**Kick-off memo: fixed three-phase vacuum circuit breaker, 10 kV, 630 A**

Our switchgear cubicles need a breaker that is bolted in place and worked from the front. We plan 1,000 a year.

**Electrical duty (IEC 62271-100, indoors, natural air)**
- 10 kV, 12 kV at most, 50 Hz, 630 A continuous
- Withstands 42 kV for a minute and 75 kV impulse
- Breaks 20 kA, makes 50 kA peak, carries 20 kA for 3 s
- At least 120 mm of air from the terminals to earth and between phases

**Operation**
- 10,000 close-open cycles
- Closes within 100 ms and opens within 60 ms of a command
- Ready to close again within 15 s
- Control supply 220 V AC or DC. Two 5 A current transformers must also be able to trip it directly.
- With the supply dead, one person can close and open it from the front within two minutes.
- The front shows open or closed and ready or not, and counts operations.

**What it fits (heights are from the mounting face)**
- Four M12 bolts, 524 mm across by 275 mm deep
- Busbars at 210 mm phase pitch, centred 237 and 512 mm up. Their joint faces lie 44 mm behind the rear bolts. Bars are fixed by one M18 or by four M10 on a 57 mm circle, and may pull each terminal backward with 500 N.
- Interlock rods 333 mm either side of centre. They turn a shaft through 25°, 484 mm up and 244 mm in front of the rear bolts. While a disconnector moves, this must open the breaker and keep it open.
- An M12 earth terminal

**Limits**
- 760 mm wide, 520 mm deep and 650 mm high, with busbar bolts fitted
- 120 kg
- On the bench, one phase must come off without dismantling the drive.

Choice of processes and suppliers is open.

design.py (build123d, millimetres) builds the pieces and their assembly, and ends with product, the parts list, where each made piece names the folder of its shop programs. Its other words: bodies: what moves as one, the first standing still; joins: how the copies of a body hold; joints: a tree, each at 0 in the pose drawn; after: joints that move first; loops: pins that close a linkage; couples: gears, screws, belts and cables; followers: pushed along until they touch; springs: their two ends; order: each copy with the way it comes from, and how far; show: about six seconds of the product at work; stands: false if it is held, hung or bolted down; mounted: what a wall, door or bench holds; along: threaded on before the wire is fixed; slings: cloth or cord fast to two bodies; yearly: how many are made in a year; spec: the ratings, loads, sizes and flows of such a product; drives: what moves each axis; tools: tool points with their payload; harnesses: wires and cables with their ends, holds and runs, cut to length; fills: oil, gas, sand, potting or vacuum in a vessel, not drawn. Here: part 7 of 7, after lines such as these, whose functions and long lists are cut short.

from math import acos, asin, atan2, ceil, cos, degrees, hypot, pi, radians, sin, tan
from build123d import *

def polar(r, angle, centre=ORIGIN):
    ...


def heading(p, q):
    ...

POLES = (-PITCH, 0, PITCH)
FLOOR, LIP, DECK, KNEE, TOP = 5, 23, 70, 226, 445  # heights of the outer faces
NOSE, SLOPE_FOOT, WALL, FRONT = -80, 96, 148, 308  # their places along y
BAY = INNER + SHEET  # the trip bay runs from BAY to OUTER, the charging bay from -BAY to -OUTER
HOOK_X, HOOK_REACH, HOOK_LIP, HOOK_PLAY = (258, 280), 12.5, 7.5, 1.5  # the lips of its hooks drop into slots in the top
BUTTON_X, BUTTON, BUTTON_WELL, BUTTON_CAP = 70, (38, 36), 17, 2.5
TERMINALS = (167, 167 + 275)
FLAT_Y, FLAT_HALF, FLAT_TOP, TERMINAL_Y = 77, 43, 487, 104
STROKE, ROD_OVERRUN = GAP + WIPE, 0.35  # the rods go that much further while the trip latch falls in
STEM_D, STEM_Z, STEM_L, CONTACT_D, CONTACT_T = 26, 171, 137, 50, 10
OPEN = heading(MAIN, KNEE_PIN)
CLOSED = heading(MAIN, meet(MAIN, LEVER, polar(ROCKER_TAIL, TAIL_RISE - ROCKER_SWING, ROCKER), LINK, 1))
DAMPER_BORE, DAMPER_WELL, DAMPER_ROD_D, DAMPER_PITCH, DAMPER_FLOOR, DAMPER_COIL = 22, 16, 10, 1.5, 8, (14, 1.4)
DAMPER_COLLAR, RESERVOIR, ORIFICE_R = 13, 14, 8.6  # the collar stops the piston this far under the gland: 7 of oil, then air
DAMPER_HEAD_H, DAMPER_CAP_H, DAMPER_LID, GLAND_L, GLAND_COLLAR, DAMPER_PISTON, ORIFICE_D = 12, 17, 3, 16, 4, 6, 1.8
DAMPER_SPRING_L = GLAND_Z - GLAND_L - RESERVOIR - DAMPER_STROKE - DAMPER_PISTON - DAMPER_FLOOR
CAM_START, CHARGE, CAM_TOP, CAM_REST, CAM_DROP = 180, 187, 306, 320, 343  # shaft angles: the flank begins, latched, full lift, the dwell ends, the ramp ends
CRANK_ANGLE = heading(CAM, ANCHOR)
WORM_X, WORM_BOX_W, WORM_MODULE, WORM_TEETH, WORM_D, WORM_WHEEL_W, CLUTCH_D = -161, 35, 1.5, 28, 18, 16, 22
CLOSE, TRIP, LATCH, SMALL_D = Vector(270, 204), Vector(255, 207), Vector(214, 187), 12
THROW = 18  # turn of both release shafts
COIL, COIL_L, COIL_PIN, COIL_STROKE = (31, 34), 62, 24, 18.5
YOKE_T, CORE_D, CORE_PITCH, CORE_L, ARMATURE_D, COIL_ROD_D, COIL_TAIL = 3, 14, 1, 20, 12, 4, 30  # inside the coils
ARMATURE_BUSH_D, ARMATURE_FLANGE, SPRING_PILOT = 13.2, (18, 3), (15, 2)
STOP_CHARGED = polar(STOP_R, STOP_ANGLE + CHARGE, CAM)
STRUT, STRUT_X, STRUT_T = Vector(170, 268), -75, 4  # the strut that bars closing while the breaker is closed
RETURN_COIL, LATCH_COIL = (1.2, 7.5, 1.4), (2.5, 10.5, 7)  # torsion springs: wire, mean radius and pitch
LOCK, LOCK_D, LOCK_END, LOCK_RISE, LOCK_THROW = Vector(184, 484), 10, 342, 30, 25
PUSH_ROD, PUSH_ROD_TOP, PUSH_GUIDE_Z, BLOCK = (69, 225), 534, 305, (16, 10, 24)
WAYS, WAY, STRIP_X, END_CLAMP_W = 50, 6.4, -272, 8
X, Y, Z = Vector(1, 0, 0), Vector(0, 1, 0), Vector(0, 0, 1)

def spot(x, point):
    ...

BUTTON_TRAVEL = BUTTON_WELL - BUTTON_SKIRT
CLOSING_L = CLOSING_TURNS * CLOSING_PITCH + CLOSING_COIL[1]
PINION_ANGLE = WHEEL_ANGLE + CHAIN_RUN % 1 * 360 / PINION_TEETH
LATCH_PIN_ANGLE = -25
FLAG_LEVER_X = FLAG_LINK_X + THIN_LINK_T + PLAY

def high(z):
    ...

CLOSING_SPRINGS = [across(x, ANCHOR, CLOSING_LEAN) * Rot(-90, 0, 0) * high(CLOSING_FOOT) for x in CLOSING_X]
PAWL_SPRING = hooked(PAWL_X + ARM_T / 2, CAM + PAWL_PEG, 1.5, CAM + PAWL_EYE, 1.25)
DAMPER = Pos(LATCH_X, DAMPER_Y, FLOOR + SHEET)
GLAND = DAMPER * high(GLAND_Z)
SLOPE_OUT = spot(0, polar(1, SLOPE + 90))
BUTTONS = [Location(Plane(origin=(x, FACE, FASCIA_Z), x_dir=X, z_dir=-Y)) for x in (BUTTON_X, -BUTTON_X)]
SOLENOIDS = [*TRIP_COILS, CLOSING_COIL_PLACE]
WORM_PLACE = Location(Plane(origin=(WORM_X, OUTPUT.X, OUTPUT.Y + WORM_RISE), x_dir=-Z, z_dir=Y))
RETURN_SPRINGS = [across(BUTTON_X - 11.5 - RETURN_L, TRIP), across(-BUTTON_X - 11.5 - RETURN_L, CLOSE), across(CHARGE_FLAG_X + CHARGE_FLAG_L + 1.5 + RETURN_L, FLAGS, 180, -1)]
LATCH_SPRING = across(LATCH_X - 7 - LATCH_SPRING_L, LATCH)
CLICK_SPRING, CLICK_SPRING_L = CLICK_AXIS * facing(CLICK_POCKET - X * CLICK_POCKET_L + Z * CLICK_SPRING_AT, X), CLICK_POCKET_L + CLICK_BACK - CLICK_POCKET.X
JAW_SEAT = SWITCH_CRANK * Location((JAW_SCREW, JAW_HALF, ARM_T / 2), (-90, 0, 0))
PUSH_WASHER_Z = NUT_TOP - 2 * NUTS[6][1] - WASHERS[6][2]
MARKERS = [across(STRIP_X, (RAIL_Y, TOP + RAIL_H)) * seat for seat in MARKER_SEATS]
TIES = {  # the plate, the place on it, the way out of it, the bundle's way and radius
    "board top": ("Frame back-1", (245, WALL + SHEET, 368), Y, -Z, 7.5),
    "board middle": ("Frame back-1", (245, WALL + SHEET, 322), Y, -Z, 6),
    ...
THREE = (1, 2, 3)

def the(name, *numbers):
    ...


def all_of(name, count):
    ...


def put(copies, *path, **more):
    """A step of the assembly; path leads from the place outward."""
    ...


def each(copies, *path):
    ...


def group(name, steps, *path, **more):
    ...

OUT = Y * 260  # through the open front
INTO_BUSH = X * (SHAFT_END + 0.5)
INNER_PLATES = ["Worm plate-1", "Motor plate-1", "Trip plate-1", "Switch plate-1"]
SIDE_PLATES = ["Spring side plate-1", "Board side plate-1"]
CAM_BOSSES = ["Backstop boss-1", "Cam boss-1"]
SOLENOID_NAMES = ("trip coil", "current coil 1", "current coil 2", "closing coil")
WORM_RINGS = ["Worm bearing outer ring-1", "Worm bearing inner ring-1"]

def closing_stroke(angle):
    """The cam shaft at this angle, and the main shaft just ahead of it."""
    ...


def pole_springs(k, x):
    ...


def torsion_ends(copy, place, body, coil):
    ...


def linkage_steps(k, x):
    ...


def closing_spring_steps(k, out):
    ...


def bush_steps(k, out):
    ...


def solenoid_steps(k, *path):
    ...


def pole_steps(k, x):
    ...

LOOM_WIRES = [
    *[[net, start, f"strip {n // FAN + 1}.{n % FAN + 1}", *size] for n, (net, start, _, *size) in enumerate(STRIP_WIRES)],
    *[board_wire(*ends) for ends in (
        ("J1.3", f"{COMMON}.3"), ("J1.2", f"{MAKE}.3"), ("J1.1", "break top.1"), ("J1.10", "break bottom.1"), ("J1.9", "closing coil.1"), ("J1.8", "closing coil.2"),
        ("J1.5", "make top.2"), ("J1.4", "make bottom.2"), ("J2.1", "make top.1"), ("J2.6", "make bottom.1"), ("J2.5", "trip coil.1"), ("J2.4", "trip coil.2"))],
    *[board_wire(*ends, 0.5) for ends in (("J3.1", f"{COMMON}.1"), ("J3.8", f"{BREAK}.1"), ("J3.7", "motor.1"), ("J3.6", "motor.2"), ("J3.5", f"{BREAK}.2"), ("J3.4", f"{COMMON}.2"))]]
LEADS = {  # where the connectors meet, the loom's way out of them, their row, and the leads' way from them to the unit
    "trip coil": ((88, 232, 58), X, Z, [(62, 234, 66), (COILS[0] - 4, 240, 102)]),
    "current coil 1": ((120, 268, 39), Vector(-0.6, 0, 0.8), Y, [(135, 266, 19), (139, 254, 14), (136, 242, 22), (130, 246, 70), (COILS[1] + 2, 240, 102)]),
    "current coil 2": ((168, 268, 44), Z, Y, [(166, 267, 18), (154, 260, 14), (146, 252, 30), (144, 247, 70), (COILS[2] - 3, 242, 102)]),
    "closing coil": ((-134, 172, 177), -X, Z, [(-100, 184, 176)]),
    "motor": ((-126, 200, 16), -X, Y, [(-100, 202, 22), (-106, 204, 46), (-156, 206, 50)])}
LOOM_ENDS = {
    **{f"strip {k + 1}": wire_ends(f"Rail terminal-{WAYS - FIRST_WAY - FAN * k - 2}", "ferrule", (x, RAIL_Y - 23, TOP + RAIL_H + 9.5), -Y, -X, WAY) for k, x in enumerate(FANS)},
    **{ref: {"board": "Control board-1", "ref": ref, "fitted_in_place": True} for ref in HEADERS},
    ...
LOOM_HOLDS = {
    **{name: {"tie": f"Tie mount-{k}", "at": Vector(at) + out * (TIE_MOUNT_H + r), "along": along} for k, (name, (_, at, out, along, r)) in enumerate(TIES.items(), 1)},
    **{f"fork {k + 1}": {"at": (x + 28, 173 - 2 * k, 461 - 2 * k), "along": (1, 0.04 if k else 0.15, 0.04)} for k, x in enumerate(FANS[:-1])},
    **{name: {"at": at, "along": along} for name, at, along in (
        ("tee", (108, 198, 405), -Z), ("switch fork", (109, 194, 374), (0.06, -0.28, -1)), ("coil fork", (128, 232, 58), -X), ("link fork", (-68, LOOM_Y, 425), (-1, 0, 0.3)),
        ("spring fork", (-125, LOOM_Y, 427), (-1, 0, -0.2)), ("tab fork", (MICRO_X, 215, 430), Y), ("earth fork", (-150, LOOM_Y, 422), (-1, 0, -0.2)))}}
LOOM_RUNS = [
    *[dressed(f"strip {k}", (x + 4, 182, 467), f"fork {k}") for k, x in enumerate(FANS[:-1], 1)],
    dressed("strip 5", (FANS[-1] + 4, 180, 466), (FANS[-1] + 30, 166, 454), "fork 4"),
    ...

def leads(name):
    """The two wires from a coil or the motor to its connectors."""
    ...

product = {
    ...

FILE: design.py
    "couples": [
        {"follows": "motor", "drive": "chain wheel", "between": ["Chain pinion-1", "Chain wheel-1"], "belt": "Chain-1"},
        {"follows": "worm wheel", "drive": "hand worm", "ratio": 1 / WORM_TEETH, "between": ["Worm wheel-1", "Worm-1"], "left": True},
    ],
    "followers": [
        {"joint": "pawl", "between": ["Pawl-1", "Ratchet hub-1", "Pawl lifter-1"], "toward": -1},
        *[{"joint": f"contact {k}", "between": [f"Contact-{k}", f"Fixed contact-{k}"], "toward": 1} for k in THREE],
        {"joint": "damper", "between": ["Damper head-1", "Damper roller-1"], "toward": 1},
        {"joint": "trip latch", "between": ["Trip latch-1", "Latch roller-1"], "toward": -1},
        {"joint": "push rod", "between": ["Push nut-2", "Push lever-1"], "toward": 1},
        {"joint": "trip shaft", "between": ["Trip bolt-1", "Trip stem-1"], "toward": -1},
        {"joint": "click", "between": ["Latch click-1", "Trip shaft-1"], "toward": -1},
        {"joint": "close shaft", "between": ["Close paddle-1", "Close stem-1", "Striker tip-4"], "toward": -1},
        {"joint": "position strut", "between": ["Position strut-1", "Roller pin-1", "Close paddle-1", "Stop post-3"], "toward": -1},
        {"joint": "charge flag", "between": ["Charge flag-1", "Flag finger-1"], "toward": 1},
        *[{"joint": f"microswitch {k}", "between": [f"Microswitch plunger-{k}", "Switch blade-1"], "toward": -1} for k in range(1, 5)],
        {"joint": "counter", "between": ["Counter lever-1", "Position flag-1"], "toward": 1},
    ],
    "springs": [
        *[spring for k, x in zip(THREE, POLES) for spring in pole_springs(k, x)],
        *[{"copy": f"Closing spring-{k}", "from": [f"anchor eye {k}", place.position], "to": [f"crank eye {k}", (place * high(CLOSING_L)).position]} for k, place in enumerate(CLOSING_SPRINGS, 1)],
        {"copy": "Pawl spring-1", "from": ["cam shaft", PAWL_SPRING[2]], "to": ["pawl", PAWL_SPRING[3]]},
        *[torsion_ends(f"Return spring-{k}", place, body, RETURN_COIL) for k, place, body in zip(THREE, RETURN_SPRINGS, ("trip shaft", "close shaft", "charge flag"))],
        torsion_ends("Latch spring-1", LATCH_SPRING, "trip latch", LATCH_COIL),
        {"copy": "Click spring-1", "from": ["trip latch", CLICK_SPRING.position], "to": ["click", (CLICK_SPRING * high(CLICK_SPRING_L)).position]},
        *[{"copy": f"Button spring-{k}", "from": [body, (place * high(BUTTON_CAP)).position], "to": ["frame", (place * high(BUTTON_WELL)).position]}
          for k, (place, body) in enumerate(zip(BUTTONS, ("trip button", "close button")), 1)],
        *[{"copy": f"Armature spring-{k}", "from": [body, (place * high(-COIL_L - COIL_TAIL)).position], "to": ["frame", (place * high(-COIL_L - ARMATURE_FLANGE[1])).position]}
          for k, (place, body) in enumerate(zip(SOLENOIDS, SOLENOID_NAMES), 1)],
        {"copy": "Damper spring-1", "from": ["frame", DAMPER.position + Z * DAMPER_FLOOR], "to": ["damper", DAMPER.position + Z * (DAMPER_FLOOR + DAMPER_SPRING_L)]},
        {"copy": "Push spring-1", "from": ["frame", (*PUSH_ROD, TOP)], "to": ["push rod", (*PUSH_ROD, PUSH_WASHER_Z)]},
    ],
    "slings": [[f"Braid-{k}", "frame", f"contact {k}"] for k in THREE],
    "drives": [
        {"joint": "chain wheel", "by": ["Gear motor case-1", "Gear motor shaft-1"], "rated": 74, "peak": 120, "speed": 27, "brake": False},
    ],

    "harnesses": [{"name": "Control loom", "after": "End clamp-2", "ends": LOOM_ENDS, "holds": LOOM_HOLDS, "runs": LOOM_RUNS, "wires": LOOM_WIRES}, *map(leads, LEADS)],
    "tools": [{"on": "Contact-2", "at": (0, 0, DECK + STEM_Z + STEM_L + CONTACT_T), "payload_kg": 0}],
    "order": [
        *group("frame", [
            put("Frame back-1"), put(all_of("Rocker lug", 6), -Z * 70), put(INNER_PLATES, OUT), put(SIDE_PLATES[0], -X * 20), put(SIDE_PLATES[1], X * 20), put("Floor-1", -Z * 30),
            put(all_of("Foot", 4), -Z * 30), put(all_of("Anchor lug", 4), OUT), put([*all_of("Main boss", 4), *CAM_BOSSES], X * 25, OUT),
            put(the("Side boss", 1, 2), -X * 20), put(the("Side boss", 3, 4), X * 20), put("Earth boss-1", SLOPE_OUT * 30)]),
        *each(["Earth bolt washer-1", "Earth bolt lock washer-1", "Earth bolt-1"], SLOPE_OUT * 40),
        *[put([f"{name} cup-{k}", f"{name} needles-{k}"], X * 25, OUT) for name, count in (("Main bearing", 4), ("Cam bearing", 1)) for k in range(1, count + 1)],
        put(["Backstop cup-1", "Backstop needles-1"], -X * 35, OUT),
        put([*all_of("Main journal", 4), "Cam journal-1"], X * 30, OUT), put("Main shim-1", -X * 10, OUT), put("Main shim-2", X * 10, OUT),
        put(the("Short bush", 1, 2), -X * 20, OUT), put("Short bush-3", X * 20, OUT),
        put(all_of("Cable bush", 4), X * 12, OUT), put("Entry bush-1", Z * 12),
        *[put(f"Tie mount-{k}", out * 18, OUT) for k, (_, _, out, *_) in enumerate(TIES.values(), 1)],
        *group("damper", [
            put("Damper foot-1"), put("Damper body-1", Z * 20), put("Damper spring-1", Z * 80),
            *group("piston", [put("Damper gland-1"), put("Gland O-ring-1", -Z * 10), put("Rod seal-1", Z * 10), put("Damper rod-1", -Z * 50), *each(["Damper cap-1", "Damper head-1"], Z * 30)], Z * 50)], Z * 16, OUT),
        put(all_of("Damper screw", 2), Z * 30, OUT),
        # levers, spacers and journals are lined up on short hexagon dummies, which the main shaft pushes out ahead of it
        *[step for k, x in zip(THREE, POLES) for step in linkage_steps(k, x)],
        *group("latch arms", [
            put("Latch arm-1"), *group("latch roller", [put("Latch roller-1"), *[put([f"Latch bearing cup-{k}", f"Latch bearing needles-{k}"], X * side * 20) for k, side in ((1, -1), (2, 1))]], X * 30),
            put(["Damper roller-1", "Main spacer-4"], X * 30), put("Latch arm-2", X * 30), put(["Fork pin-13", "Latch pin-1"], -X * 50), put(the("Fork clip", 13, 14), -Y * 12)], X * 3, OUT),
        *group("cam follower", [
            put("Guide arm-1"), put("Flag link-1", X * 20), put("Small pin-1", -X * 20), put("Small clip-1", -Y * 10), put("Guide stud-1", X * 20), put("Link clip-3", -Y * 14),
            put("Cam link-2", -X * 40), put(["Cam roller-1", "Drive arm-1"], -X * 40), put("Cam link-1", -X * 40), put(["Roller pin-1", "Drive pin-1"], -X * 40), put(the("Link clip", 1, 2), Y * 14)], -X * 16, OUT),
        put("Guide nut-1", X * 15, OUT), put([*the("Main spacer", 6, 7), "Long spacer-2"], Z * 2, OUT), put(["Main spacer-5", "Long spacer-1"], -Z * 5, OUT),
        put("Main shaft-1", X * 560), put("End spacer-1", -X * 70), put("Shaft nut-1", -X * 70), put("End spacer-2", X * 70), put("Shaft nut-2", X * 70),
        # only then do the hangers stretch the opening springs
        put(all_of("Spring hanger", 3), Y * 3 + Z * 6, Y * 12 + Z * 24, OUT), *[put(all_of(name, 6), SLOPE_OUT * 30) for name in ("Hanger washer", "Hanger lock washer", "Hanger screw")],
        put(all_of("Hanger nut", 6), -SLOPE_OUT * 15, OUT),
        *[step for k, x in zip(THREE, POLES) for step in pole_steps(k, x)],
        *group("charging drive", [
            put(["Gear motor case-1", "Gear motor shaft-1"]), put("Chain pinion-1", -X * 70), put("Pinion cross pin-1", spot(0, polar(50, PINION_ANGLE))),
            *group("hand drive", [put("Worm box-1"), put("Output bush-1", -X * 40), *group("worm wheel", [put("Worm wheel-1"), put("Roller clutch-1", -X * 20)], -X * 40), put("Wheel washer-1", -X * 20),
                                  put("Worm-1", Y * 80, lead=-pi * WORM_MODULE, at=WORM_PLACE.position), put("Worm clip-1", Z * 12),
                                  put(WORM_RINGS, Y * 20), *each(["Worm circlip-1", "Bore circlip-1"], Y * 20)], -X * 40)], Z * 8, OUT),
        put(the("Drive washer", 1, 2, 3), X * 18), put(the("Drive washer", 4, 5, 6), -X * 18), put(all_of("Motor screw", 3), X * 18), put(all_of("Worm box screw", 3), -X * 18),
        *solenoid_steps(4, OUT), *[put(all_of(name, 3), X * 12, OUT) for name in ("Closing coil washer", "Closing coil screw")],
        *group("close shaft", [put("Close shaft-1"), put(["Close latch-1", "Return spring-2"], -X * 110), put("Latch cross pin-2", spot(0, polar(30, heading(CLOSE, STOP_CHARGED) - 90))),
                               *each(["Close paddle-1", "Paddle screw-4"], Y * 20), put(the("Shaft clip", 3, 4, 5), -Y * 16), put("Shaft shim-3", -X * 12)], -INTO_BUSH, OUT),
        *bush_steps(3, -X), put(the("Stop post", 2, 3), X * 50, OUT),
        put("Strut stud-1", -X * 50, OUT), put("Strut nut-1", X * 15, OUT),
        put("Position strut-1", -X * 8, Z * 25, X * 6, OUT, turn={"at": spot(0, STRUT), "axis": X, "angle": 90}), put("Strut clip-1", Z * 45, OUT),
        *group("trip gear", [
            *group("latch shaft", [
                put("Latch shaft-1"),
                *group("trip latch", [put("Trip latch-1"), put("Click spring-1", CLICK_SPRING.z_axis.direction * 25), *each(["Latch click-1", "Click stud-1"], X * 15)], -X * 60),
                put("Latch spring-1", -X * 60), put("Latch cross pin-1", spot(0, polar(30, LATCH_PIN_ANGLE))), put("Shaft shim-2", X * 12)]),
            *group("trip shaft", [put("Trip shaft-1"), put("Return spring-1", -X * 40), *each(["Paddle extension-1", "Trip bolt-1"], Y * 20), put("Trip nut-1", -Y * 20),
                                  put(all_of("Coil paddle", 3), Y * 20), put(all_of("Paddle screw", 3), Y * 20), put(the("Shaft clip", 1, 2), -Y * 16), put("Shaft shim-1", X * 12)], Z * 60)], INTO_BUSH, OUT),
        *bush_steps(1, X), *bush_steps(2, X), put(["Trip post-1", "Stop post-1"], -X * 50, OUT),
        *group("latch stop", [put("Buffer stud-1"), put("Latch buffer-1", X * 20), put("Buffer clip-1", -Y * 12)], X * 50, Z * 30, OUT), put("Buffer screw-1", -X * 25, OUT),
        *group("trip stop", [put("Stop bracket-1"), put("Stop screw-1", Y * 20), put("Stop nut-1", -Y * 20)], OUT), put(all_of("Stop bracket screw", 2), -X * 12, OUT),
        # the cam shaft is threaded through its wheels
        *group("cam stack", [
            put("Drive disc-1"), *each(["Stop roller-1", "Disc stud-1"], -X * 30), *each(["Pawl-1", "Disc stud-2", "Pawl peg-1", "Ear peg-1", "Pawl spring-1", "Cam journal-2"], X * 30),
            *group("chain wheel", [put("Ratchet hub-1"), put("Chain wheel-1", X * 30)], X * 40), *each(["Flag finger-1", "Finger spacer-1", "Cam-1"], X * 30)], X * 3, Y * 20 + Z * 20, OUT),
        put("Cam spacer-1", Y * 20 + Z * 20, OUT), put("Backstop journal-1", -X * 38, OUT),
        put("Cam shaft-1", -X * 280), put("Pawl lifter-1", -X * 45, OUT), put("Cam shim-1", -X * 22, OUT), put("Cam shim-2", X * 22, OUT),
        *[step for k, side in ((1, -1), (2, 1)) for step in group(f"crank {k}", [
            put(f"Crank-{k}"), put(f"Crank pin-{k}", X * side * 40)], X * side * 16, OUT)],
        put(all_of("Crank cross pin", 2), spot(0, polar(120, CRANK_ANGLE + 90))),
        put("Chain-1", in_place="wound"),
        *group("trip coils", [put("Coil shelf-1"), *[step for k in THREE for step in solenoid_steps(k, -Y * 70)], put(all_of("Coil screw", 9), Y * 20)], OUT),
        put(the("Shelf screw", 1, 2), -X * 12, OUT), put(all_of("Shelf shim", 2), OUT), put(the("Shelf screw", 3, 4), X * 12, OUT),
        *closing_spring_steps(1, -X), *closing_spring_steps(2, X),
        put(all_of("Anchor pin", 2), -X * 25, Y * 24, X * 25, OUT), put(all_of("Anchor clip", 2), -Y * 12),
        # flags, switches and board
        *[put([f"Microswitch body-{k}", f"Microswitch plunger-{k}"], OUT) for k in range(1, 5)], put(all_of("Microswitch screw", 2), -X * 55, OUT), put(all_of("Microswitch nut", 2), X * 10, OUT),
        put("Stop post-5", -X * 50, OUT),
        *group("charge flag", [put("Flag stud-1"), put("Charge flag-1", X * 110), put("Switch blade-1", Y * 50), put(all_of("Blade screw", 2), Y * 20),
                               put("Flag clip-3", -Y * 12), put("Return spring-3", X * 20)], X * 12, OUT),
        put("Flag nut-1", -X * 15, OUT), put("Stop post-4", X * 50, OUT),
        put(["Flag lever-1", "Position flag-1"], OUT), put("Flag shaft-1", X * (BAY - FLAG_LEVER_X + 0.5), OUT), put("Flag bush-1", X * 20, OUT), put(all_of("Flag clip", 2), -Y * 12, -Z * 40, OUT),
        put(all_of("Small cross pin", 2), -Z * 54, OUT), put("Small pin-2", -X * 15, -Z * 50, OUT), put("Small clip-2", -Y * 12, -Z * 50, OUT),
        put(["Auxiliary switch case-1", "Auxiliary switch shaft-1"], -X * 40, OUT), put(all_of("Switch screw", 2), X * 15, OUT), put("Switch crank-1", X * 30, OUT),
        put("Clamp screw-1", JAW_SEAT.z_axis.direction * 30, OUT), put("Clamp nut-1", JAW_SEAT.z_axis.direction * -10, OUT),
        put("Switch link-1", Z * 80, X * 40, OUT), *[put(copies, X * 15, Z * 15, OUT) for copies in ("Pin shim-1", the("Small pin", 3, 4))], put(the("Small clip", 3, 4), -Y * 10, Z * 30, X * 40, OUT),
        put(["Counter bracket-1", "Push guide-1"], OUT), put(the("Bracket screw", 1, 2), -X * 10, -Z * 30, OUT), put(the("Bracket screw", 3, 4), X * 10, OUT),
        put(["Counter case-1", "Counter lever-1"], OUT), put(all_of("Counter screw", 2), OUT),
        *group("board", [put("Board tray-1"), put("Control board-1", -X * 20), put(all_of("Board screw", 4), -X * 20)], OUT), put(all_of("Tray screw", 3), X * 20),
        # terminal strip and interlock
        put("Rail-1", Z * 30), put(all_of("Rail screw", 3), Z * 30), *each(all_of("Rail terminal", WAYS), Z * 30),
        *[put(f"Marker strip-{k}", place.y_axis.direction * 20) for k, place in enumerate(MARKERS, 1)], put("End clamp-1", -X * 20), put("End clamp-2", X * 20),
        *each(["Earth lock washer-1", "Earth washer-1", "Earth screw-1"], -X * 15, OUT),
        put("Push block-1", OUT), put("Push rod-1", Z * 200), put("Push clip-1", -X * 9, OUT), *each(["Push spring-1", "Push washer-1", *all_of("Push nut", 2)], Z * 100),
        *group("interlock", [put("Interlock shaft-1"), put("Interlock bracket-1", -X * 100), *each(the("Interlock bracket", 2, 3), X * 240)], Z * 60),
        put(all_of("Interlock screw", 6), Z * 13, -Y * 30, Z * 60),
        put([*all_of("End lever", 2), "Push lever-1"], Z * 40), put(all_of("Lever screw", 3), spot(0, polar(25, LOCK_RISE + 90))),
        # cover
        *group("cover", [
            put("Fascia-1"), put(all_of("Pane", 3), -Y * 30), put(all_of("Button spring", 2), Y * 30),
            *[step for name in ("Trip", "Close") for step in group(f"{name} button", [put(f"{name} button-1"), put(f"{name} stem-1", -Y * 20)], Y * 80)],
            put(all_of("Button clip", 2), -X * 10), put("Cover-1", -Y * 80), put(all_of("Fascia screw", 6), -Y * 20)],
            Z * HOOK_LIP, Y * 100, turn={"at": (0, FRONT - HOOK_REACH, TOP), "axis": X, "angle": 4}),  # hooked in at the top, then swung shut
        put(all_of("Cover washer", 2), Y * 20), put(all_of("Cover screw", 2), Y * 20), put("Hole plug-1", -X * 20), put("Hole plug-2", X * 20),
    ],
    "show": [
        {"move": {"chain wheel": CHARGE, "cam shaft": 0}, "seconds": 2.4, "steady": True},
        {"move": {"close button": BUTTON_TRAVEL}, "seconds": 0.3},
        *[{"move": closing_stroke(CHARGE + (CAM_TOP - CHARGE) * k / 16), "seconds": 0.07, "steady": True} for k in range(1, 17)],
        {"move": {"chain wheel": CHARGE, "cam shaft": 360 - CHARGE}, "seconds": 0.3, "steady": True},
        {"move": {"main shaft": CLOSED - OPEN, "close button": 0}, "seconds": 0.4},
        {"move": {"trip button": BUTTON_TRAVEL, "trip shaft": THROW}, "seconds": 0.3},
        {"move": {"main shaft": 0}, "seconds": 0.5},
        {"move": {"interlock": -LOCK_THROW}, "seconds": 0.6},
        {"move": {"interlock": 0, "trip button": 0, "trip shaft": 0}, "seconds": 0.5},
    ],
    "stands": False,
    "mounted": all_of("Foot", 4),
    "fills": [*[{"in": f"Envelope-{k}", "of": "vacuum", "litres": 0.6} for k in THREE], {"in": "Damper body-1", "of": "mineral oil", "litres": 0.011}],
    "spec": {"volts": 10000, "amps": 630, "hz": 50, "ka": 20, "bil_kv": 75, "watts_lost": 60, "cooling": "natural air", "grams": 105000,
             "loads": [{"on": "Terminal-4", "newtons": 500, "way": -Y, "at": (0, -TERMINAL_Y, DECK + TERMINALS[1])}],  # a busbar's pull, IEC 62271-100
             "work": [{"drive": "main shaft", "by": "spring", "out": "rod 2", "travel": STROKE},
                      *[{"drive": f"{name} button", "by": "finger", "out": f"{name} shaft", "travel": THROW} for name in ("trip", "close")]],
             "flows": [{"of": "oil", "in": DAMPER.position + Z * (DAMPER_FLOOR + DAMPER_SPRING_L / 2), "out": GLAND.position + Vector(0, ORIFICE_R, -GLAND_L - RESERVOIR)}],  # through the damper's piston
             "mates": [["Rail-1", "DIN rail"], ["Rail terminal-1", "DIN foot"]]},
}
